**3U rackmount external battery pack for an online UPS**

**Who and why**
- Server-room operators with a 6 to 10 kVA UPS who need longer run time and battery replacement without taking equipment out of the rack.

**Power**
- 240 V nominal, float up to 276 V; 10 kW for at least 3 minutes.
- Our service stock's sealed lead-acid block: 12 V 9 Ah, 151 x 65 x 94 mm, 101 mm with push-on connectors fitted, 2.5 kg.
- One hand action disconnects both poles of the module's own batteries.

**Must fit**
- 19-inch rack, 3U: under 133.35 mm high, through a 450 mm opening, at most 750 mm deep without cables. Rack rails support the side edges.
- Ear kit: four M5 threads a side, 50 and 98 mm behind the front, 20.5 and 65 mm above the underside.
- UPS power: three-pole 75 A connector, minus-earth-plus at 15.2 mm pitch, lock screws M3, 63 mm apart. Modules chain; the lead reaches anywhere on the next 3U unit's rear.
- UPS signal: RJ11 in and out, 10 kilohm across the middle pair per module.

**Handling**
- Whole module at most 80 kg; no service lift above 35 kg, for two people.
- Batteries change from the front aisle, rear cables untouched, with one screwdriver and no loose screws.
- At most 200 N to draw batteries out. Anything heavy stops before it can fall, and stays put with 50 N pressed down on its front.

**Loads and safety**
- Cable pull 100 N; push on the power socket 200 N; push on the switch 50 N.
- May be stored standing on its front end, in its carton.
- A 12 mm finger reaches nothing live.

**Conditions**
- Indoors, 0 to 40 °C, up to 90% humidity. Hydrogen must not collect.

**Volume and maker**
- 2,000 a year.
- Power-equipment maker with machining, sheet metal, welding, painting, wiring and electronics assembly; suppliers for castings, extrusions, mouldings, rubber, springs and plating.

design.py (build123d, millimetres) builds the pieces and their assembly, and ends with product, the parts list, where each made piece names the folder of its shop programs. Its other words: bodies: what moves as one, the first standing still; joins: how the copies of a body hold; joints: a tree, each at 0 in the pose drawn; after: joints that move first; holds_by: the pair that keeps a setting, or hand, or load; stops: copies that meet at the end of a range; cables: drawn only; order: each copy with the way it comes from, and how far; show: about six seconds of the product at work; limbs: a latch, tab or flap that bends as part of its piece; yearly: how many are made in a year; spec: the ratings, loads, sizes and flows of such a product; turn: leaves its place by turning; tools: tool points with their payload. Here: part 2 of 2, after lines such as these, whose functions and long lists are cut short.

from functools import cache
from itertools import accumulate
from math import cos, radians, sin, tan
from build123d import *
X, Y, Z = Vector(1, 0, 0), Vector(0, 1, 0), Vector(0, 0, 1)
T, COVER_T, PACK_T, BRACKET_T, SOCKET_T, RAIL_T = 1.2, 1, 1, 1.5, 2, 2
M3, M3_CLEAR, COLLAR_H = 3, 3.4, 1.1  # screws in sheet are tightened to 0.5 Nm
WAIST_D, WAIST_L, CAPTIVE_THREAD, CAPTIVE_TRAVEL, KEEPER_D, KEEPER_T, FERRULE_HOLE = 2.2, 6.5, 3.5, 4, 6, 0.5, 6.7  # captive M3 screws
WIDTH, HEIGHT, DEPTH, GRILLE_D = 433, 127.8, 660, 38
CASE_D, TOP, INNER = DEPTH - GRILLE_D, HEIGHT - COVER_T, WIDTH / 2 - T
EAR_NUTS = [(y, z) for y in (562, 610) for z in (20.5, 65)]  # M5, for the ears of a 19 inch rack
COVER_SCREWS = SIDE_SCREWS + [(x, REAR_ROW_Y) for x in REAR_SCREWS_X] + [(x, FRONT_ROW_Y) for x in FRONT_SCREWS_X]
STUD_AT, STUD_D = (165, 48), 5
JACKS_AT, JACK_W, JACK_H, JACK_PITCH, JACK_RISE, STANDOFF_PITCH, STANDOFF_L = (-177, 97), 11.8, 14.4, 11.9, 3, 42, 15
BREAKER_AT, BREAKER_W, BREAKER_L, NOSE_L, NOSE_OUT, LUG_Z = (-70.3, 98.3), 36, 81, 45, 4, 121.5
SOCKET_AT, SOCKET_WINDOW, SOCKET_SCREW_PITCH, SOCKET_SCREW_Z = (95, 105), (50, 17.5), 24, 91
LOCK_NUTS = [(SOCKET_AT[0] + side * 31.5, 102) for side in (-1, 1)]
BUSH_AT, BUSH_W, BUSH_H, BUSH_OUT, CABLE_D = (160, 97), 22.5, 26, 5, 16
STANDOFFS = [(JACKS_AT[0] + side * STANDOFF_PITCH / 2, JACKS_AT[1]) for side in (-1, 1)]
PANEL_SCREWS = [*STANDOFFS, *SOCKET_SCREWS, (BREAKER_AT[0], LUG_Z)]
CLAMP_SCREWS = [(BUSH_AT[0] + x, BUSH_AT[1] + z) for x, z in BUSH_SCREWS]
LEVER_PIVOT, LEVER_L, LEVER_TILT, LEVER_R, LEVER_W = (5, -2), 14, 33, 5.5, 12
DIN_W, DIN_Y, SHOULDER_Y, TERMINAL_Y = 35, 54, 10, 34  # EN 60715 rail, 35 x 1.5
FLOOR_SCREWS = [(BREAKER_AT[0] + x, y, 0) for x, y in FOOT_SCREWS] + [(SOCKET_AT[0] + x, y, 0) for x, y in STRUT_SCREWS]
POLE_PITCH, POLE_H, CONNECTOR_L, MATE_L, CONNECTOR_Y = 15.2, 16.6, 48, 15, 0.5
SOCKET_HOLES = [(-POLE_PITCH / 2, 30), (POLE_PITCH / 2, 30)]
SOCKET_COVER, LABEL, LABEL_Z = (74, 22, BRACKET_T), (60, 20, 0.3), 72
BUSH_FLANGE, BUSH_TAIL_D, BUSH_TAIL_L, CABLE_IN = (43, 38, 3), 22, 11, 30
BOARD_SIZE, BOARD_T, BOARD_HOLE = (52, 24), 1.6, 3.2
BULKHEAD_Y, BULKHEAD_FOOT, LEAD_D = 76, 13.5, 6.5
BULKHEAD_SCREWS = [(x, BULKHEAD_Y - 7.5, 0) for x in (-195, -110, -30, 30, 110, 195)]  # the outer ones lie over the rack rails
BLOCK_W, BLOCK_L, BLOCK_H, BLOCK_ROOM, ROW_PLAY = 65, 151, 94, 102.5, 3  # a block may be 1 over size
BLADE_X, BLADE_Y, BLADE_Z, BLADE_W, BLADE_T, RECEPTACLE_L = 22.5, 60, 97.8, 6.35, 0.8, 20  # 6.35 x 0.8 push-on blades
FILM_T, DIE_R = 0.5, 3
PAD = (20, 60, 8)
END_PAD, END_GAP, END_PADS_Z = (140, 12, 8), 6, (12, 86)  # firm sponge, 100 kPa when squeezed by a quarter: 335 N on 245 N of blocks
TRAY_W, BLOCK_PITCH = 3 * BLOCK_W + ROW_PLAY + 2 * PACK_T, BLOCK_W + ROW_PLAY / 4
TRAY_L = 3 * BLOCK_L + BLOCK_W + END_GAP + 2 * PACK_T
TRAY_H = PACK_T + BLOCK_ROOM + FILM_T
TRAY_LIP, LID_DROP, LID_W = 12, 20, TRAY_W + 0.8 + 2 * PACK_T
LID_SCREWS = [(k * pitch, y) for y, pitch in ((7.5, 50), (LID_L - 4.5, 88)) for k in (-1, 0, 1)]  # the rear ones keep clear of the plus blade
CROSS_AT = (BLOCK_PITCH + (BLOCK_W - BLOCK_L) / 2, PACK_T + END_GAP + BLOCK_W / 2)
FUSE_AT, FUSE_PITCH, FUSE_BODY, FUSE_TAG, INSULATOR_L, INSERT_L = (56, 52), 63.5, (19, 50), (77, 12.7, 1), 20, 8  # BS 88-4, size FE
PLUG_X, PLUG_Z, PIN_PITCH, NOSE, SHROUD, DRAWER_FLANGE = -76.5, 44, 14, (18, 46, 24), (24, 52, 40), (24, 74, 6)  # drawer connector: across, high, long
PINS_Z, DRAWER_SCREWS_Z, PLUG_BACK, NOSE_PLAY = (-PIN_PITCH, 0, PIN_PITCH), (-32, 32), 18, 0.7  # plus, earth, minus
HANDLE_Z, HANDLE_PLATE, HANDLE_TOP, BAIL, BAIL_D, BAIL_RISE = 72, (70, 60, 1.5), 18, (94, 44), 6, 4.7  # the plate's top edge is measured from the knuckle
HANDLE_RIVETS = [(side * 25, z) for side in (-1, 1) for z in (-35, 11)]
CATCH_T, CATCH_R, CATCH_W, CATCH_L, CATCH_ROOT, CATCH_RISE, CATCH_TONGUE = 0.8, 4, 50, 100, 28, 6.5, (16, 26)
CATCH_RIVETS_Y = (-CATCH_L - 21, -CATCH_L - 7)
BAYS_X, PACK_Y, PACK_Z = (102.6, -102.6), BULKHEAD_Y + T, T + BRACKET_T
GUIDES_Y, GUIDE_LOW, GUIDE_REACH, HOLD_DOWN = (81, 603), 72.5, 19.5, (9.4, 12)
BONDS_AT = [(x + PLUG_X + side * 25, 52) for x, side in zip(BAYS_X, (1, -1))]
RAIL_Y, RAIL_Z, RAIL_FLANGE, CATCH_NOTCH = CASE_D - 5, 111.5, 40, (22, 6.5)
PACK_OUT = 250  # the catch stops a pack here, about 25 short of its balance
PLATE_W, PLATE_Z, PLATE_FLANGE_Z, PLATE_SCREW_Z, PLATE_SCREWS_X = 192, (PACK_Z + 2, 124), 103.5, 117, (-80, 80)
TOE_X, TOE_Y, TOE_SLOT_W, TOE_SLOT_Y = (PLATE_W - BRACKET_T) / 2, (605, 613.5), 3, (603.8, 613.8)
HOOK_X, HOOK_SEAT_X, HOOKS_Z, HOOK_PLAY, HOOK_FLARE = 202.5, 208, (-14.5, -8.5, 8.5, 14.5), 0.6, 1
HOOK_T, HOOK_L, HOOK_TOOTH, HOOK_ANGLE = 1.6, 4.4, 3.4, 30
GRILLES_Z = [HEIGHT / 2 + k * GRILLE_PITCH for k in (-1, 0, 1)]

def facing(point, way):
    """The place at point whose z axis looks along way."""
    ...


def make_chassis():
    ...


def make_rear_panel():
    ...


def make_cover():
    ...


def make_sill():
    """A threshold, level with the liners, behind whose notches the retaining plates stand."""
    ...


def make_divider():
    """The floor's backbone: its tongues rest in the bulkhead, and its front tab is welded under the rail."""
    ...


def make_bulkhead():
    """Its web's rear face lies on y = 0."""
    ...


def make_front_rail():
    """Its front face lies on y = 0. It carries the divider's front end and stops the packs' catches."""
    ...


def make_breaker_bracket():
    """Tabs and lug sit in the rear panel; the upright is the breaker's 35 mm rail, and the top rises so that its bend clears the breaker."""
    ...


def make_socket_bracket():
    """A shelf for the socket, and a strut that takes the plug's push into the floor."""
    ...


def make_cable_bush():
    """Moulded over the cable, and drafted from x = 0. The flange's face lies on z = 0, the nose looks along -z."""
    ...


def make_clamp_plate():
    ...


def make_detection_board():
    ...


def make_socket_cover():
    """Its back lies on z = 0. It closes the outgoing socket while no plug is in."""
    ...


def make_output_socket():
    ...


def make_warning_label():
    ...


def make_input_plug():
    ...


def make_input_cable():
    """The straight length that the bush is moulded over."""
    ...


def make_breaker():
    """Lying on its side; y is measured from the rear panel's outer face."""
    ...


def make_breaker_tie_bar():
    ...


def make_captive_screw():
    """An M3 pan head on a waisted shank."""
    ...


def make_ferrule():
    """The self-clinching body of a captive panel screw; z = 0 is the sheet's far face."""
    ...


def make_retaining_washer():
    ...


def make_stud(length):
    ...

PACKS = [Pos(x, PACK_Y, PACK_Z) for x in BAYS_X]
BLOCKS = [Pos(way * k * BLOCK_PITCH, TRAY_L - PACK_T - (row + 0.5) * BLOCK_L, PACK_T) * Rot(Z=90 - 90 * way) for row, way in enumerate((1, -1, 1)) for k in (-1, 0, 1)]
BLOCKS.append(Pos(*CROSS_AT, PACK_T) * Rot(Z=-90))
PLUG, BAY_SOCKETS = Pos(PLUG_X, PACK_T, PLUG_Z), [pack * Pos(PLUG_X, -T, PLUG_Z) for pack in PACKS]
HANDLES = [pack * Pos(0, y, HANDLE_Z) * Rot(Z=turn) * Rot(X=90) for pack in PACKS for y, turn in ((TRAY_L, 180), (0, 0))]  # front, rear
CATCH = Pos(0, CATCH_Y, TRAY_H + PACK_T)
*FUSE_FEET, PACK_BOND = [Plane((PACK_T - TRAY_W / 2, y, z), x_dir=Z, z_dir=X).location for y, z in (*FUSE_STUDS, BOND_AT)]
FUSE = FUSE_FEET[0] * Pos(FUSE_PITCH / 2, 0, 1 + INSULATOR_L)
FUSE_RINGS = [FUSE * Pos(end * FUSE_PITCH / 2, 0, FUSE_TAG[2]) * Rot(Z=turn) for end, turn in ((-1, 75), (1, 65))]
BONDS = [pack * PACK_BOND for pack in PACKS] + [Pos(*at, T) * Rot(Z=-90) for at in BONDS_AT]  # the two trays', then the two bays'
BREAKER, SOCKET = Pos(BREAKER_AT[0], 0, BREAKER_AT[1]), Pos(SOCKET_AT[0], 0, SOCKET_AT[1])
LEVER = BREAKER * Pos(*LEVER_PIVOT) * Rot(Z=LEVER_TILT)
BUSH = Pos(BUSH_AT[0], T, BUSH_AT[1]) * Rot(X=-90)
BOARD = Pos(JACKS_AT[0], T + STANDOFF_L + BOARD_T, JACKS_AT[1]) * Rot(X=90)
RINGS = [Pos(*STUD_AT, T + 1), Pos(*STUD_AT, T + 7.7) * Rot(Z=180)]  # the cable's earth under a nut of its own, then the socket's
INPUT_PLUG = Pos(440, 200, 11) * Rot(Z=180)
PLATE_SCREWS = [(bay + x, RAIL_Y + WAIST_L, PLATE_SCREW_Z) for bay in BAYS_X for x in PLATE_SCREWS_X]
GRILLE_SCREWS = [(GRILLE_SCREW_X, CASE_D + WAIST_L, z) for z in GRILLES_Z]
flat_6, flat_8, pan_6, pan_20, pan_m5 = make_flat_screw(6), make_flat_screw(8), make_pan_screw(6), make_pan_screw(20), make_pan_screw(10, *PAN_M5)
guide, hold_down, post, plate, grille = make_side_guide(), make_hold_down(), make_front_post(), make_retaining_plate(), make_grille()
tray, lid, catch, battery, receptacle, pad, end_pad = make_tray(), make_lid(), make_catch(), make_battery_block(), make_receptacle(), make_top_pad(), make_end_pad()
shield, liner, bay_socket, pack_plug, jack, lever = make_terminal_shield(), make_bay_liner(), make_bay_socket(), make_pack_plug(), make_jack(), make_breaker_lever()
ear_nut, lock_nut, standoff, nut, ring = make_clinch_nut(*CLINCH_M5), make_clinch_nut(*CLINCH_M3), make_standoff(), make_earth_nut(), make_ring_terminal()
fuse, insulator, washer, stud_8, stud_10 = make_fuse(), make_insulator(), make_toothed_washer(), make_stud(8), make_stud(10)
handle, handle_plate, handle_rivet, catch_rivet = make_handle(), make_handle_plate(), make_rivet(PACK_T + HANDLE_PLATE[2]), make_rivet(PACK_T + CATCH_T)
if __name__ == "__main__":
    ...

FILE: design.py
    captive, ferrule, keeper = make_captive_screw(), make_ferrule(), make_retaining_washer()
    assembly = Compound(children=[
        Location() * make_chassis(),  # Chassis-1
        Location() * make_rear_panel(),  # Rear panel-1
        Pos(0, 0, TOP) * make_cover(),  # Cover-1
        *[Pos(side * INNER, sum(GUIDES_Y) / 2) * Rot(Z=90 + 90 * side) * guide for side in (1, -1)],  # Side guide

        *[Pos(side * T / 2, sum(GUIDES_Y) / 2) * Rot(Z=90 - 90 * side) * hold_down for side in (1, -1)],  # Hold-down
        Pos(0, 0, T) * make_sill(),  # Sill-1
        Location() * make_divider(),  # Divider-1
        Pos(0, BULKHEAD_Y) * make_bulkhead(),  # Bulkhead-1
        Pos(0, RAIL_Y) * make_front_rail(),  # Front rail-1
        *[Pos(0, CASE_D, HEIGHT / 2) * Rot(Y=turn) * post for turn in (0, 180)],  # Front post
        *[Pos(x, RAIL_Y) * plate for x in BAYS_X],  # Retaining plate
        *[Pos(0, CASE_D, z) * grille for z in GRILLES_Z],  # Grille
        *[Pos(x, PACK_Y + TRAY_L / 2, T) * liner for x in BAYS_X],  # Bay liner
        *[facing((side * INNER, y, z), X * -side) * ear_nut for side in (1, -1) for y, z in EAR_NUTS],  # Ear nut
        *[facing((x, T, z), Y) * lock_nut for x, z in LOCK_NUTS],  # Lock nut
        Pos(BREAKER_AT[0], 0) * make_breaker_bracket(),  # Breaker bracket-1
        BREAKER * make_breaker(),  # Breaker-1
        *[LEVER * Pos(0, 0, side * BREAKER_W / 4) * lever for side in (-1, 1)],  # Breaker lever
        LEVER * make_breaker_tie_bar(),  # Breaker tie bar-1
        Pos(SOCKET_AT[0], 0) * make_socket_bracket(),  # Socket bracket-1
        SOCKET * Pos(0, CONNECTOR_Y) * make_output_socket(),  # Output socket-1
        SOCKET * Rot(X=90) * make_socket_cover(),  # Socket cover-1
        *[facing((x, -SOCKET_COVER[2], z), -Y) * pan_6 for x, z in LOCK_NUTS],  # Socket cover screw
        Pos(SOCKET_AT[0], 0, LABEL_Z) * Rot(X=90) * make_warning_label(),  # Warning label-1
        BUSH * make_cable_bush(),  # Cable bush-1
        BUSH * make_input_cable(),  # Input cable-1
        BUSH * Pos(0, 0, BUSH_FLANGE[2]) * make_clamp_plate(),  # Clamp plate-1
        INPUT_PLUG * make_input_plug(),  # Input plug-1
        BOARD * make_detection_board(),  # Detection board-1
        *[BOARD * Pos(side * JACK_PITCH / 2, JACK_RISE, BOARD_T) * jack for side in (-1, 1)],  # Jack
        *[facing((x, T, z), Y) * standoff for x, z in STANDOFFS],  # Standoff
        Pos(*STUD_AT) * make_stud(20),  # Earth stud-1
        *[Pos(*STUD_AT, T + z) * washer for z in (0, 9.7)],  # Toothed washer
        *[Pos(*STUD_AT, T + z) * nut for z in (3, 10.7)],  # Earth nut
        *[place * ring for place in RINGS],  # Ring terminal
        *[place * Pos(0, 0, -t) * stud_10 for place, t in zip(BONDS, (PACK_T, PACK_T, T, T))],  # Bond stud
        *[place * washer for place in BONDS],  # Bond washer
        *[place * Pos(0, 0, 1) * ring for place in BONDS],  # Bond ring
        *[place * Pos(0, 0, 3) * nut for place in BONDS],  # Bond nut
        *[pack * tray for pack in PACKS],  # Tray
        *[pack * Pos(0, 0, TRAY_H) * lid for pack in PACKS],  # Lid
        *[pack * Pos(0, (TRAY_L + TRAY_LIP) / 2, TRAY_H - FILM_T) * shield for pack in PACKS],  # Terminal shield
        *[pack * CATCH * catch for pack in PACKS],  # Catch
        *[pack * CATCH * facing((0, y, -PACK_T), -Z) * catch_rivet for pack in PACKS for y in CATCH_RIVETS_Y],  # Catch rivet
        *[place * handle_plate for place in HANDLES],  # Handle plate
        *[place * Pos(0, 0, BAIL_RISE) * handle for place in HANDLES],  # Handle
        *[place * facing((x, y, -PACK_T), -Z) * handle_rivet for place in HANDLES for x, y in HANDLE_RIVETS],  # Handle rivet
        *[pack * place * battery for pack in PACKS for place in BLOCKS],  # Battery block
        *[pack * place * Pos(x, BLADE_Y, BLADE_Z) * receptacle for pack in PACKS for place in BLOCKS for x in (-BLADE_X, BLADE_X)],  # Receptacle
        *[pack * place * Pos(0, -22, BLOCK_ROOM - PAD[2]) * pad for pack in PACKS for place in BLOCKS],  # Top pad
        *[pack * Pos(CROSS_AT[0], PACK_T, z) * Rot(X=-90) * end_pad for pack in PACKS for z in END_PADS_Z],  # End pad
        *[pack * foot * Pos(0, 0, -PACK_T) * stud_8 for pack in PACKS for foot in FUSE_FEET],  # Fuse stud
        *[pack * foot * Pos(0, 0, 1) * insulator for pack in PACKS for foot in FUSE_FEET],  # Insulator
        *[pack * FUSE * fuse for pack in PACKS],  # Fuse
        *[pack * place * ring for pack in PACKS for place in FUSE_RINGS],  # Fuse ring
        *[pack * place * washer for pack in PACKS for place in FUSE_FEET + [r * Pos(0, 0, 2) for r in FUSE_RINGS]],  # Fuse washer
        *[pack * place * Pos(0, 0, 3) * pan_m5 for pack in PACKS for place in FUSE_RINGS],  # Fuse screw
        *[pack * PLUG * pack_plug for pack in PACKS],  # Pack plug
        *[pack * PLUG * facing((0, -PACK_T, z), -Y) * flat_6 for pack in PACKS for z in DRAWER_SCREWS_Z],  # Plug screw
        *[place * bay_socket for place in BAY_SOCKETS],  # Bay socket
        *[place * facing((0, T, z), Y) * flat_6 for place in BAY_SOCKETS for z in DRAWER_SCREWS_Z],  # Bay screw

        *[SOCKET * Pos(x, CONNECTOR_Y + y, POLE_H / 2) * pan_20 for x, y in SOCKET_HOLES],  # Socket screw
        *[pack * Pos(x, y, TRAY_H + PACK_T) * pan_6 for pack in PACKS for x, y in LID_SCREWS],  # Lid screw
        *[facing((x, T + STANDOFF_L + BOARD_T, z), Y) * pan_6 for x, z in STANDOFFS],  # Board screw
        *[facing(at, Y) * captive for at in PLATE_SCREWS],  # Plate screw
        *[facing(at, Y) * Pos(0, 0, -WAIST_L) * ferrule for at in PLATE_SCREWS],  # Ferrule
        *[facing(at, Y) * captive for at in GRILLE_SCREWS],  # Grille screw
        *[facing(at, Y) * Pos(0, 0, CAPTIVE_TRAVEL - WAIST_L) * keeper for at in GRILLE_SCREWS],  # Retaining washer
        *[Pos(x, y, HEIGHT) * flat_6 for x, y in COVER_SCREWS],  # Cover screw
        *[facing((x, 0, z), -Y) * flat_6 for x, z in PANEL_SCREWS],  # Panel screw
        *[facing(at, -Z) * flat_6 for at in FLOOR_SCREWS + BULKHEAD_SCREWS],  # Foot screw
        *[facing((x, 0, z), -Y) * flat_8 for x, z in CLAMP_SCREWS],  # Clamp screw
    ])

def lowered(names, *moves):
    """From above; moves lead from its place to where the way up is free."""
    return {"put": [names] if isinstance(names, str) else names, "path": [*moves, [0, 0, HEIGHT + 10]]}


def copies(piece, count, first=1):
    return [f"{piece}-{k}" for k in range(first, first + count)]


def put(names, way, travel=30):
    return {"put": [names] if isinstance(names, str) else names, "from": way, "travel": travel}


def point(place, x, y, z):
    return (place * Pos(x, y, z)).position


def lead(d, colour, *stops):
    """A wire through (body, point) stops; at each it heads from the stop before to the one after."""
    at = [Vector(p) for _, p in stops]
    ways = [((b - a).normalized() + (c - b).normalized()).normalized() for a, b, c in zip(at, at[1:], at[2:])]
    ways = [(at[1] - at[0]).normalized(), *ways, (at[-1] - at[-2]).normalized()]
    return {"d": d, "finish": f"{colour} plastic", "through": [[body, p, way] for (body, _), p, way in zip(stops, at, ways)]}


def on(body, *points, place=Location()):
    return [(body, point(place, *p)) for p in points]


def lug(body, place):
    """Out of a ring terminal's barrel."""
    return on(body, (20.5, 0, 3.4), (25, 0, 3.4), place=place)


def pack_wiring(n):
    """The 10 mm2 fine-stranded leads of pack n: nine jumpers, plus through the fuse, minus, and the tray's earth."""
    body, pack, z = f"pack {n}", PACKS[n - 1], PACK_T + BLADE_Z
    via = lambda *points: on(body, *[(*p, z)[:3] for p in points], place=pack)
    pin = lambda k: on(body, (0, PLUG_BACK + 4, PINS_Z[k]), (0, PLUG_BACK - 3, PINS_Z[k]), place=pack * PLUG)
    minus, plus = ([on(body, (x, BLADE_Y - RECEPTACLE_L, BLADE_Z), (x, BLADE_Y - RECEPTACLE_L - 6, BLADE_Z), place=pack * b) for b in BLOCKS] for x in (-BLADE_X, BLADE_X))
    turns = {k: on(body, *[(BLOCK_PITCH / 2 + x, y, BLADE_Z) for x, y in ((-14, 18), (0, 4), (14, 18))], place=pack * BLOCKS[k]) for k in (0, 1, 3, 4, 6, 7)}
    turns[2] = []
    turns[5] = via((-75, 277), (-63, 264), (-63, 250), (-63, 196), (-63, 182), (-75, 169))
    turns[8] = via((88, 120), (88, 102), (74, 86), (56, 86), (44, 74))
    return [
        *[lead(LEAD_D, "yellow", *plus[k], *turns[k], *minus[k + 1][::-1]) for k in range(9)],
        lead(LEAD_D, "red", *plus[9], *via((-30, 17), (-55, 17), (-69, 24, 98)), *lug(body, pack * FUSE_RINGS[1])[::-1]),
        lead(LEAD_D, "red", *lug(body, pack * FUSE_RINGS[0]), *pin(0)),
        lead(LEAD_D, "black", *minus[0], *via(*[(-95.7, y) for y in (460, 450, 440, 72, 62, 52)], (-93, 39, 86), (-83, 36, 66)), *pin(2)),
        lead(LEAD_D, "green", *lug(body, BONDS[n - 1] * Pos(0, 0, 1)), *via((-85, 32, PLUG_Z)), *pin(1)),
    ]


def harness():
    """10 mm2 leads: the packs in series through both breaker poles, then cable and socket in parallel, and earth."""
    case = lambda *points: on("case", *points)
    terminal = lambda side, z, y=0: on("case", (side * (BREAKER_L / 2 - 4), TERMINAL_Y + y, z), (side * (BREAKER_L / 2 + 6), TERMINAL_Y + y, z), place=BREAKER)
    core = lambda x, z: on("case", (x, -z, CABLE_IN), (x, -z, CABLE_IN + 6), place=BUSH)
    socket = lambda k: on("case", *[(k * POLE_PITCH, CONNECTOR_Y + CONNECTOR_L + y, 0) for y in (-3, 4)], place=SOCKET)
    bay = lambda n, k: on("case", *[(0, y - SHROUD[2], PINS_Z[k]) for y in (3, -4)], place=BAY_SOCKETS[n - 1])
    z = BREAKER_W / 4
    return [
        lead(LEAD_D, "black", *bay(1, 2), *case((10, 12, 61), (-20, 9, 62), (-110, 9, 70), (-138, 16, 88), (-136, 30, 104)), *terminal(-1, z)[::-1]),
        lead(LEAD_D, "red", *bay(1, 0), *case((10, 12, 33), (-20, 9, 36), (-130, 9, 56), (-163, 12, 60)), *bay(2, 2)[::-1]),
        lead(LEAD_D, "red", *bay(2, 0), *case((-165, 14, 33), (-146, 22, 36), (-136, 34, 58), (-132, 34, 80)), *terminal(-1, -z)[::-1]),
        *[lead(LEAD_D, "green", *bay(n, 1), *case((x + 14 * side, 14, 45), (x, 10, 28), (x, 15, 10)), *lug("case", BONDS[n + 1] * Pos(0, 0, 1))[::-1])
          for n, (x, _), side in zip((1, 2), BONDS_AT, (-1, 1))],
        lead(LEAD_D, "black", *terminal(1, z, -2), *case((30, 30, 112), (55, 52, 110), (70, 62, 106)), *socket(-1)[::-1]),
        lead(LEAD_D, "red", *terminal(1, -z, -2), *case((30, 32, 86), (95, 56, 84), (118, 63, 96)), *socket(1)[::-1]),
        lead(LEAD_D, "black", *terminal(1, z, 2), *case((30, 42, 118), (100, 54, 120), (145, 52, 112)), *core(-3.5, 2)[::-1]),
        lead(LEAD_D, "red", *terminal(1, -z, 2), *case((30, 42, 80), (130, 52, 74), (170, 56, 88)), *core(3.5, 2)[::-1]),
        lead(LEAD_D, "green", *core(0, -4), *case((180, 50, 80), (205, 48, 30)), *lug("case", RINGS[0])[::-1]),
        lead(LEAD_D, "green", *socket(0), *case((92, 63, 90), (98, 63, 58), (120, 54, 26)), *lug("case", RINGS[1])[::-1]),
        lead(CABLE_D, "#23232d", *on("case", (0, 0, -BUSH_OUT - T - 4), (0, 0, -BUSH_OUT - T - 9), place=BUSH), *case((168, -48, 82), (192, -85, 68), (225, -110, 57), (285, -150, 25)),
             *case((345, -160, 11), (412, -129, 11), (440, -62, 11), (440, 20, 11)),
             *on("case", (0, CONNECTOR_L + 50, 0), (0, CONNECTOR_L + 35, 0), place=INPUT_PLUG)),
    ]


def pack_copies(n):
    counts = {"Tray": 1, "Lid": 1, "Terminal shield": 1, "Battery block": 10, "Receptacle": 20, "Top pad": 10, "End pad": 2, "Lid screw": 6,
              "Catch": 1, "Catch rivet": 2, "Handle plate": 2, "Handle rivet": 8, "Pack plug": 1, "Plug screw": 2,
              "Fuse": 1, "Fuse stud": 2, "Insulator": 2, "Fuse ring": 2, "Fuse washer": 4, "Fuse screw": 2, **dict.fromkeys(BOND_STACK, 1)}
    return {piece: copies(piece, count, (n - 1) * count + 1) for piece, count in counts.items()}


def pack_joins(n):
    c = pack_copies(n)
    return [
        *[[r, c["Battery block"][k // 2], "press"] for k, r in enumerate(c["Receptacle"])],  # sprung rolls grip the blade and come off by hand
        *[[p, c["Terminal shield"][0], "glue"] for p in c["Top pad"]],
        [c["Terminal shield"][0], c["Lid"][0], "glue"],
        *[[p, c["Tray"][0], "glue"] for p in c["End pad"]],
        *[[s, c["Tray"][0], "press"] for s in c["Fuse stud"] + c["Bond stud"]],  # self-clinching
        *[[r, c["Handle plate"][k // 4], "stake"] for k, r in enumerate(c["Handle rivet"])],  # blind rivets, set by their mandrels
        *[[r, c["Catch"][0], "stake"] for r in c["Catch rivet"]],
    ]


def pack_steps(n):
    c = pack_copies(n)
    blocks, receptacles, washers, rivets = c["Battery block"], c["Receptacle"], c["Fuse washer"], c["Handle rivet"]
    front, rear = zip(c["Handle plate"], copies("Handle", 2, 2 * n - 1))
    return [
        {"group": f"tray {n}", "steps": [
            {"put": c["Tray"]}, put(c["Fuse stud"] + c["Bond stud"], -X), put(front, Y), put(rivets[:4], -Y), put(rear, -Y), put(rivets[4:], Y),
            lowered(c["Pack plug"], Y * 40), put(c["Plug screw"], -Y), *[put(c[piece], X) for piece in BOND_STACK[1:]],
            put(washers[:2], X), put(c["Insulator"], X), put(c["Fuse"], X), {"put": c["Fuse ring"], "path": [Y * -8, X * 40]}, put(washers[2:], X), put(c["Fuse screw"], X),
            put(c["End pad"], Y), lowered(blocks[-1], Y * TRAY_LIP),  # under the rear lip
            *[put(b, Z, 120) for b in blocks[-2::-1]],
            *[put(receptacles[2 * k:2 * k + 2], point(place, 0, -1, 0) - place.position, 10) for k, place in enumerate(BLOCKS)],
        ]},
        {"group": f"pack {n}", "steps": [
            {"put": c["Lid"]}, put(c["Catch"], Z), put(c["Catch rivet"], -Z), put(c["Terminal shield"], -Z), put(c["Top pad"], -Z),
            put(f"@tray {n}", -Z, 60), put(c["Lid screw"], Z),  # the tray stays on the bench and the lid comes down on it
        ]},
    ]


def made(folder, material, finish):
    return {"folder": folder, "material": material, "finish": finish}


def bought(name, material, finish, grams, **more):
    return {"bought": name, "material": material, "finish": finish, "grams": grams, **more}


def flat_screw(length, lock=""):
    thread = {"male": True, "d": M3, "pitch": 0.5, "from": [0, 0, -0.9], "to": [0, 0, -length]}
    return bought(f"countersunk cross screw M3x{length}, undercut head{lock}", "steel", "blackened steel", 0.4, threads=[thread])


def captive_screw(name):
    thread = {"male": True, "d": M3, "pitch": 0.5, "from": [0, 0, -WAIST_L], "to": [0, 0, -WAIST_L - CAPTIVE_THREAD]}
    return bought(name, "steel", "blackened steel", 0.7, threads=[thread])


def inserts(d, pitch, *spans):
    return [{"male": False, "d": d, "pitch": pitch, "from": start, "to": end} for start, end in spans]


def screw_out(name, at):
    return {"name": name, "type": "screw", "on": "case", "moves": name, "at": at, "axis": Y, "pitch": 0.5, "range": [0, UNSCREWED], "comes_out": True}


def slide_out(name, at, after):
    return {"name": name, "type": "slide", "on": "case", "moves": name, "at": at, "axis": Y, "range": [0, PULLED], "comes_out": True, "after": after}


BLACK, STEEL, GALVANISED, SPRING_STEEL = "#23232d paint", "steel DC01", "galvanised steel DX51D", "stainless spring steel 301"
BREAKER_NAME = "DC miniature circuit breaker, 2-pole switch, 63 A 500 V, for 35 mm rail"
PANEL_SCREW_NAME = "captive panel screw M3, self-clinching, cross recess"
HANDLE_NAME = "folding chest handle 100 x 50, plate 70 x 60, for 40 kg"
BOND_STACK = ("Bond stud", "Bond washer", "Bond ring", "Bond nut")
UNSCREWED, PULLED, PLATE_SWING, PLATE_LIFT, CATCH_PRESS = 720 * CAPTIVE_TRAVEL, 550, 20, 200, 2.9
UNHOOK = [-cos(radians(HOOK_ANGLE)), sin(radians(HOOK_ANGLE)), 0]
UNPLATE = [0, sin(radians(PLATE_SWING)), cos(radians(PLATE_SWING))]
GRILLES_OFF = {f"grille {k}": PULLED for k in (1, 2, 3)}
PLATE_LOOSE = {n: {f"plate screw {k}": UNSCREWED for k in (2 * n - 1, 2 * n)} for n in (1, 2)}
PLATE_OFF = {n: {f"plate {n}.turn": PLATE_SWING, f"plate {n}.slide": PLATE_LIFT} for n in (1, 2)}
PLATE_PIVOTS = [(x, TOE_SLOT_Y[1], PACK_Z) for x in BAYS_X]

product = {
    "name": "3U external battery module, 240 V 9 Ah",
    "yearly": 2000,
    "pieces": {
        "Chassis": made("chassis", STEEL, BLACK),
        "Rear panel": made("rear_panel", STEEL, BLACK),
        "Cover": made("cover", STEEL, BLACK),
        "Side guide": made("side_guide", STEEL, BLACK),
        "Hold-down": made("hold_down", STEEL, BLACK),
        "Sill": made("sill", STEEL, BLACK),
        "Divider": made("divider", STEEL, BLACK),
        "Front rail": made("front_rail", STEEL, BLACK),
        "Front post": made("front_post", STEEL, BLACK),
        "Retaining plate": made("retaining_plate", STEEL, BLACK),
        "Bulkhead": made("bulkhead", STEEL, BLACK),
        "Breaker bracket": made("breaker_bracket", STEEL, "blackened steel"),
        "Socket bracket": made("socket_bracket", GALVANISED, "zinc steel"),
        "Clamp plate": made("clamp_plate", GALVANISED, "zinc steel"),
        "Tray": made("tray", GALVANISED, "zinc steel"),
        "Lid": made("lid", GALVANISED, "zinc steel"),
        "Grille": made("grille", "ABS V0", "#23232d plastic"),
        "Cable bush": made("cable_bush", "PVC", "#23232d plastic"),
        "Bay liner": made("bay_liner", "PC V0", "clear"),
        "Socket cover": made("socket_cover", "PC V0", "clear"),
        "Terminal shield": made("terminal_shield", "PC V0", "clear"),
        "Catch": made("catch", SPRING_STEEL, "stainless steel"),
        "Top pad": made("top_pad", "rubber CR", "black rubber"),  # a V0 compound
        "End pad": made("end_pad", "foam", "dark grey foam"),  # closed-cell CR sponge, V0
        "Detection board": made("detection_board", "FR4", "green plastic"),
        "Battery block": bought("sealed lead-acid battery 12 V 9 Ah, 151 x 65 x 94, 6.35 blades", "ABS", "black plastic", 2500),
        "Receptacle": bought("insulated high-current push-on crimp terminal 6.35 x 0.8, 10 mm2", "copper alloy, tinned", "yellow plastic", 3),
        "Bay socket": bought("3-pole drawer connector socket 75 A 600 V, finger-proof, earth first, float 2", "PBT-GF30 V0", "grey plastic", 60,
                             threads=inserts(M3, 0.5, *[([0, 0, z], [0, -DRAWER_FLANGE[2], z]) for z in DRAWER_SCREWS_Z])),
        "Pack plug": bought("3-pole drawer connector plug 75 A 600 V, finger-proof, mates at 45 N", "PBT-GF30 V0", "grey plastic", 55,
                            threads=inserts(M3, 0.5, *[([0, 0, z], [0, DRAWER_FLANGE[2], z]) for z in DRAWER_SCREWS_Z])),
        "Output socket": bought("3-pole battery connector 75 A 600 V, pre-mate earth", "PC V0", "#e8202a plastic", 45),
        "Input plug": bought("3-pole battery plug 75 A 600 V, pre-mate earth, with cable hood and two captive M3 lock screws", "PC V0", "#e8202a plastic", 90),
        "Input cable": bought("flexible PVC cable 3 x 10 mm2, 16 mm, 0.6 m from bush to plug", "PVC", "#23232d plastic", 20),
        "Warning label": bought("printed self-adhesive label 60 x 20: socket may be live with the breaker off", "PC V0", "#ffe000 plastic", 0.4),
        "Breaker": bought(BREAKER_NAME, "PA6 V0", "#ececee plastic", 230),
        "Breaker lever": bought(BREAKER_NAME, "PA6 V0", "#ff8a00 plastic", 2),
        "Breaker tie bar": bought(BREAKER_NAME, "PA6 V0", "#ffe000 plastic", 1),
        "Jack": bought("RJ11 modular jack 6P4C, top entry, for boards", "PBT-GF30 V0", "#303038 plastic", 2),
        "Standoff": bought("brass hexagon spacer M3 x 15, tapped through", "brass", "brass", 2.6, threads=inserts(M3, 0.5, ([0, 0, 0], [0, 0, STANDOFF_L]))),
        **dict.fromkeys(("Ring terminal", "Bond ring", "Fuse ring"), bought("bare ring terminal 10 mm2, M5", "copper, tinned", "tin", 3.6)),
        **dict.fromkeys(("Toothed washer", "Bond washer", "Fuse washer"), bought("toothed lock washer M5, DIN 6797 A", "spring steel", "zinc steel", 0.3)),
        **dict.fromkeys(("Handle rivet", "Catch rivet"), bought("steel blind rivet 3.2 x 6, countersunk, grip 1.5 to 3", "mild steel", "zinc steel", 0.5, set=True)),
        "Handle": bought(HANDLE_NAME, "steel", "zinc steel", 57),
        "Handle plate": bought(HANDLE_NAME, "steel", "zinc steel", 65),
        "Fuse": bought("bolt-tag fuse BS 88-4 FE, 63 A 500 V DC", "ceramic", "#e8e4dc plastic", 50),
        "Insulator": bought("stand-off insulator 17 x 20, M5 inserts", "bakelite V0", "dark red plastic", 14,
                            threads=inserts(STUD_D, 0.8, ([0, 0, 0], [0, 0, INSERT_L]), ([0, 0, INSULATOR_L], [0, 0, INSULATOR_L - INSERT_L]))),
        "Plate screw": captive_screw(PANEL_SCREW_NAME),
        "Ferrule": bought(PANEL_SCREW_NAME, "steel", "zinc steel", 2),
        "Grille screw": captive_screw("captive pan head screw M3x10, waisted shank"),
        "Retaining washer": bought("push-on retaining washer for a captive M3 screw", "PA6", "black plastic", 0.02, flexible=True),
        "Ear nut": {"bought": "CLINCH M5"},
        "Lock nut": {"bought": "CLINCH M3"},
        "Earth stud": {"bought": "STUD M5x20"},
        "Bond stud": {"bought": "STUD M5x10"},
        "Fuse stud": {"bought": "STUD M5x8"},
        **dict.fromkeys(("Earth nut", "Bond nut"), {"bought": "ISO4032 M5"}),
        "Socket screw": {"bought": "ISO7045 M3x20"},
        "Fuse screw": {"bought": "ISO7045 M5x10"},
        **dict.fromkeys(("Lid screw", "Board screw", "Socket cover screw"), {"bought": "ISO7045 M3x6"}),
        **dict.fromkeys(("Cover screw", "Panel screw", "Foot screw", "Plug screw", "Bay screw"), flat_screw(6)),
        "Clamp screw": flat_screw(8, ", locking patch"),  # the soft flange under it settles
    },
    "bodies": {
        "case": ["Chassis-1"],
        "breaker handle": [*copies("Breaker lever", 2), "Breaker tie bar-1"],
        **{f"pack {n}": sum(pack_copies(n).values(), []) for n in (1, 2)},
        **{f"handle {k}": [f"Handle-{k}"] for k in range(1, 5)},
        **{f"plate {n}": [f"Retaining plate-{n}", *copies("Ferrule", 2, 2 * n - 1)] for n in (1, 2)},
        **{f"plate screw {k}": [f"Plate screw-{k}"] for k in range(1, 5)},
        **{f"grille {k}": [f"Grille-{k}", f"Retaining washer-{k}"] for k in (1, 2, 3)},
        **{f"grille screw {k}": [f"Grille screw-{k}"] for k in (1, 2, 3)},
    },
    "joins": [
        *[[c, "Chassis-1", "weld"] for c in ["Rear panel-1", "Divider-1", "Front rail-1", "Sill-1", *copies("Side guide", 2), *copies("Front post", 2)]],  # spot welds; the posts' ends are also tacked to the wall
        *[[c, "Divider-1", "weld"] for c in ["Front rail-1", *copies("Hold-down", 2)]],  # spot welds
        *[[c, "Chassis-1", "press"] for c in [*copies("Ear nut", 8), "Earth stud-1", *copies("Bond stud", 2, 3)]],  # self-clinching: the sheet flows into a groove in the shank
        *[[c, "Rear panel-1", "press"] for c in copies("Lock nut", 2)],  # self-clinching too
        *[[c, f"Retaining plate-{k // 2 + 1}", "press"] for k, c in enumerate(copies("Ferrule", 4))],  # clinched into bare metal, so the screws earth the plate
        *[[c, "Chassis-1", "glue"] for c in copies("Bay liner", 2)],
        *[[c, "Detection board-1", "solder"] for c in copies("Jack", 2)],
        *[[f"Retaining washer-{k}", f"Grille-{k}", "press"] for k in (1, 2, 3)],
        ["Cable bush-1", "Input cable-1", "overmould"],
        ["Warning label-1", "Rear panel-1", "glue"],
        ["Breaker-1", "Breaker bracket-1", "snap"],  # one claw is a sprung slider
        *pack_joins(1), *pack_joins(2),
    ],
    "joints": [
        {"name": "breaker", "type": "hinge", "on": "case", "moves": "breaker handle", "at": LEVER.position, "axis": -Z, "range": [0, 2 * LEVER_TILT], "holds_by": ["Breaker lever-1", "Breaker-1"]},
        *[screw_out(f"grille screw {k}", at) for k, at in enumerate(GRILLE_SCREWS, 1)],
        # a grille is free after 4 along its hooks and is then carried off
        *[slide_out(f"grille {k}", (HOOK_SEAT_X, CASE_D, z), {f"grille screw {k}": UNSCREWED}) | {"axis": UNHOOK} for k, z in enumerate(GRILLES_Z, 1)],
        *[screw_out(f"plate screw {k}", at) | {"after": GRILLES_OFF} for k, at in enumerate(PLATE_SCREWS, 1)],
        # a plate swings forward on its toes and is lifted out
        *[slide_out(f"plate {n}", at, GRILLES_OFF | PLATE_LOOSE[n] | {f"plate {n}.turn": PLATE_SWING})
          | {"type": "turn-slide", "axis": UNPLATE, "about": -X, "range": {"slide": [0, PLATE_LIFT], "turn": [0, PLATE_SWING]}, "holds_by": "hand"} for n, at in enumerate(PLATE_PIVOTS, 1)],
        # a pack's catch stops it half out, against the front rail; it comes right out once the catch is pressed
        *[slide_out(f"pack {n}", pack.position, GRILLES_OFF | PLATE_OFF[n] | {f"catch {n}": CATCH_PRESS}) for n, pack in enumerate(PACKS, 1)],
        *[{"name": f"handle {k}", "type": "hinge", "on": f"pack {n}", "moves": f"handle {k}", "at": point(HANDLES[k - 1], 0, 0, BAIL_RISE), "axis": way, "range": [0, 90], "holds_by": "hand",
           "after": GRILLES_OFF | PLATE_OFF[n] | {f"pack {n}": out}} for n in (1, 2) for k, way, out in ((2 * n - 1, X, 0), (2 * n, -X, PACK_OUT))],
    ],

    "limbs": [{"name": f"catch {n}", "of": f"Catch-{n}", "box": [[-CATCH_W, -CATCH_L, -1], [CATCH_W, CATCH_TONGUE[1] + 1, CATCH_RISE + 2]],
               "at": point(pack * CATCH, 0, -CATCH_L, CATCH_T / 2), "axis": -X, "range": [0, CATCH_PRESS]} for n, pack in enumerate(PACKS, 1)],
    "stops": [{"joint": f"pack {n}", "at": 0, "between": [f"Tray-{n}", "Bulkhead-1"]} for n in (1, 2)],
    "cables": [*pack_wiring(1), *pack_wiring(2), *harness()],

    "order": [
        {"put": ["Chassis-1"]}, put(copies("Ear nut", 4), -X), put(copies("Ear nut", 4, 5), X), put(["Earth stud-1", *copies("Bond stud", 2, 3)], -Z),
        {"group": "panel", "steps": [{"put": ["Rear panel-1"]}, put(copies("Lock nut", 2), Y)]},
        put("@panel", -Y), lowered("Side guide-1", X * -30), lowered("Side guide-2", X * 30), put("Sill-1", Y),
        {"group": "divider", "steps": [{"put": ["Divider-1"]}, put("Hold-down-1", X), put("Hold-down-2", -X)]}, put("@divider", Z, 140),
        put("Front rail-1", Y), put(copies("Front post", 2), Y),  # the welded case is now coated
        {"group": "detector", "steps": [{"put": ["Detection board-1"]}, put("Jack-1", -Y), put("Jack-2", -Y), put(copies("Standoff", 2), -Y), put(copies("Board screw", 2), Y)]},
        lowered("@detector", Y * 30, X * 10), put(copies("Panel screw", 2), -Y),
        {"group": "socket", "steps": [{"put": ["Socket bracket-1"]}, put("Output socket-1", Z), put(copies("Socket screw", 2), Z)]},
        lowered("@socket", Y * 30), put(copies("Panel screw", 2, 3), -Y), put(copies("Foot screw", 2, 3), -Z),
        put("Socket cover-1", -Y), put(copies("Socket cover screw", 2), -Y), put("Warning label-1", -Y),
        {"group": "cord", "steps": [{"put": ["Input cable-1"]}, put("Cable bush-1", -Y)]},  # the bush is moulded in its place
        lowered("@cord", Y * 34), lowered("Clamp plate-1", Y * 40), put(copies("Clamp screw", 4), -Y), put("Input plug-1", X),
        {"group": "breaker", "steps": [{"put": ["Breaker bracket-1"]}, put(["Breaker-1", *copies("Breaker lever", 2), "Breaker tie bar-1"], -Y, 70)]},
        lowered("@breaker", Y * 42), put("Panel screw-5", -Y), put(copies("Foot screw", 2), -Z),  # its leads are clamped first: the panel hides the terminal screws
        *[put(c, Z) for c in ("Toothed washer-1", "Ring terminal-1", "Earth nut-1", "Ring terminal-2", "Toothed washer-2", "Earth nut-2")],
        *[lowered(copies(piece, 2, 3), Z * 20, X * 9) for piece in BOND_STACK[1:]],
        {"group": "bulkhead", "steps": [{"put": ["Bulkhead-1"]}, put(copies("Bay socket", 2), -Y), put(copies("Bay screw", 4), Y)]},  # with its harness, made on the bench
        lowered("@bulkhead", Y * -3.5), put(copies("Foot screw", 6, 5), -Z), {"put": copies("Bay liner", 2), "path": [Z * 5, Y * PULLED]},
        *pack_steps(1), *pack_steps(2), put("@pack 1", Y, PULLED + 30), put("@pack 2", Y, PULLED + 30),
        *[step for n, at in enumerate(PLATE_PIVOTS, 1) for step in (
            {"group": f"plate {n}", "steps": [{"put": [f"Retaining plate-{n}"]}, *[put([f"Ferrule-{k}", f"Plate screw-{k}"], Y) for k in (2 * n - 1, 2 * n)]]},
            put(f"@plate {n}", UNPLATE, PLATE_LIFT) | {"turn": {"at": at, "axis": -X, "angle": PLATE_SWING}})],
        put("Cover-1", Z), put(copies("Cover screw", len(COVER_SCREWS)), Z),
        *[{"group": f"grille {k}", "steps": [{"put": [f"Grille-{k}"]}, put(f"Retaining washer-{k}", -Y)]} for k in (1, 2, 3)],
        *[put(f"@grille {k}", UNHOOK) for k in (1, 2, 3)], put(copies("Grille screw", 3), Y, 50),  # each thread is run through its washer
    ],
    "show": [
        {"move": {"breaker": 2 * LEVER_TILT}, "seconds": 1},
        {"move": {f"grille screw {k}": UNSCREWED for k in (1, 2, 3)}, "seconds": 0.5},
        {"move": GRILLES_OFF, "seconds": 1},
        {"move": PLATE_LOOSE[1], "seconds": 0.5},
        *[{"move": {joint: value}, "seconds": 0.4} for joint, value in PLATE_OFF[1].items()],
        {"move": {"handle 1": 80}, "seconds": 0.4},
        {"move": {"pack 1": PACK_OUT}, "seconds": 1.2},
        {"move": {"catch 1": CATCH_PRESS}, "seconds": 0.4},
        {"move": {"pack 1": PULLED}, "seconds": 1.2},
    ],
    "spec": {
        "size": [None, None, HEIGHT], "grams": 66000, "volts": 240, "watts": 10000,  # the watts that it delivers, for about four minutes
        "mates": [["Ear nut-1", "M5"]],
        "loads": [
            {"on": "Cable bush-1", "newtons": 100, "way": -Y},  # a pull on the cable
            {"on": "Output socket-1", "newtons": 200, "way": Y},  # a hand's full force on the plug
            *[{"on": "Retaining plate-1", "newtons": 145, "way": Y, "at": [BAYS_X[0] + x, PACK_Y + TRAY_L + 1, PLATE_FLANGE_Z]} for x in (-TOE_X, TOE_X)],  # half a pack on each flange, with the case on end
            {"on": "Handle plate-1", "newtons": 150, "way": Y},
            *[{"on": f"Handle plate-{k}", "newtons": 145, "way": Z, "at": point(HANDLES[k - 1], 0, 0, BAIL_RISE + BAIL[1])} for k in (1, 2)],  # half a pack on each handle, raised to its stop
        ],
        "swap": {"pull": [0, 1, 0], "grip": "Handle-1", "release": "catch 1", "tools": True, "undo": [*copies("Grille screw", 3), *copies("Plate screw", 2)]},  # one pack; the case stays in the rack
    },
}
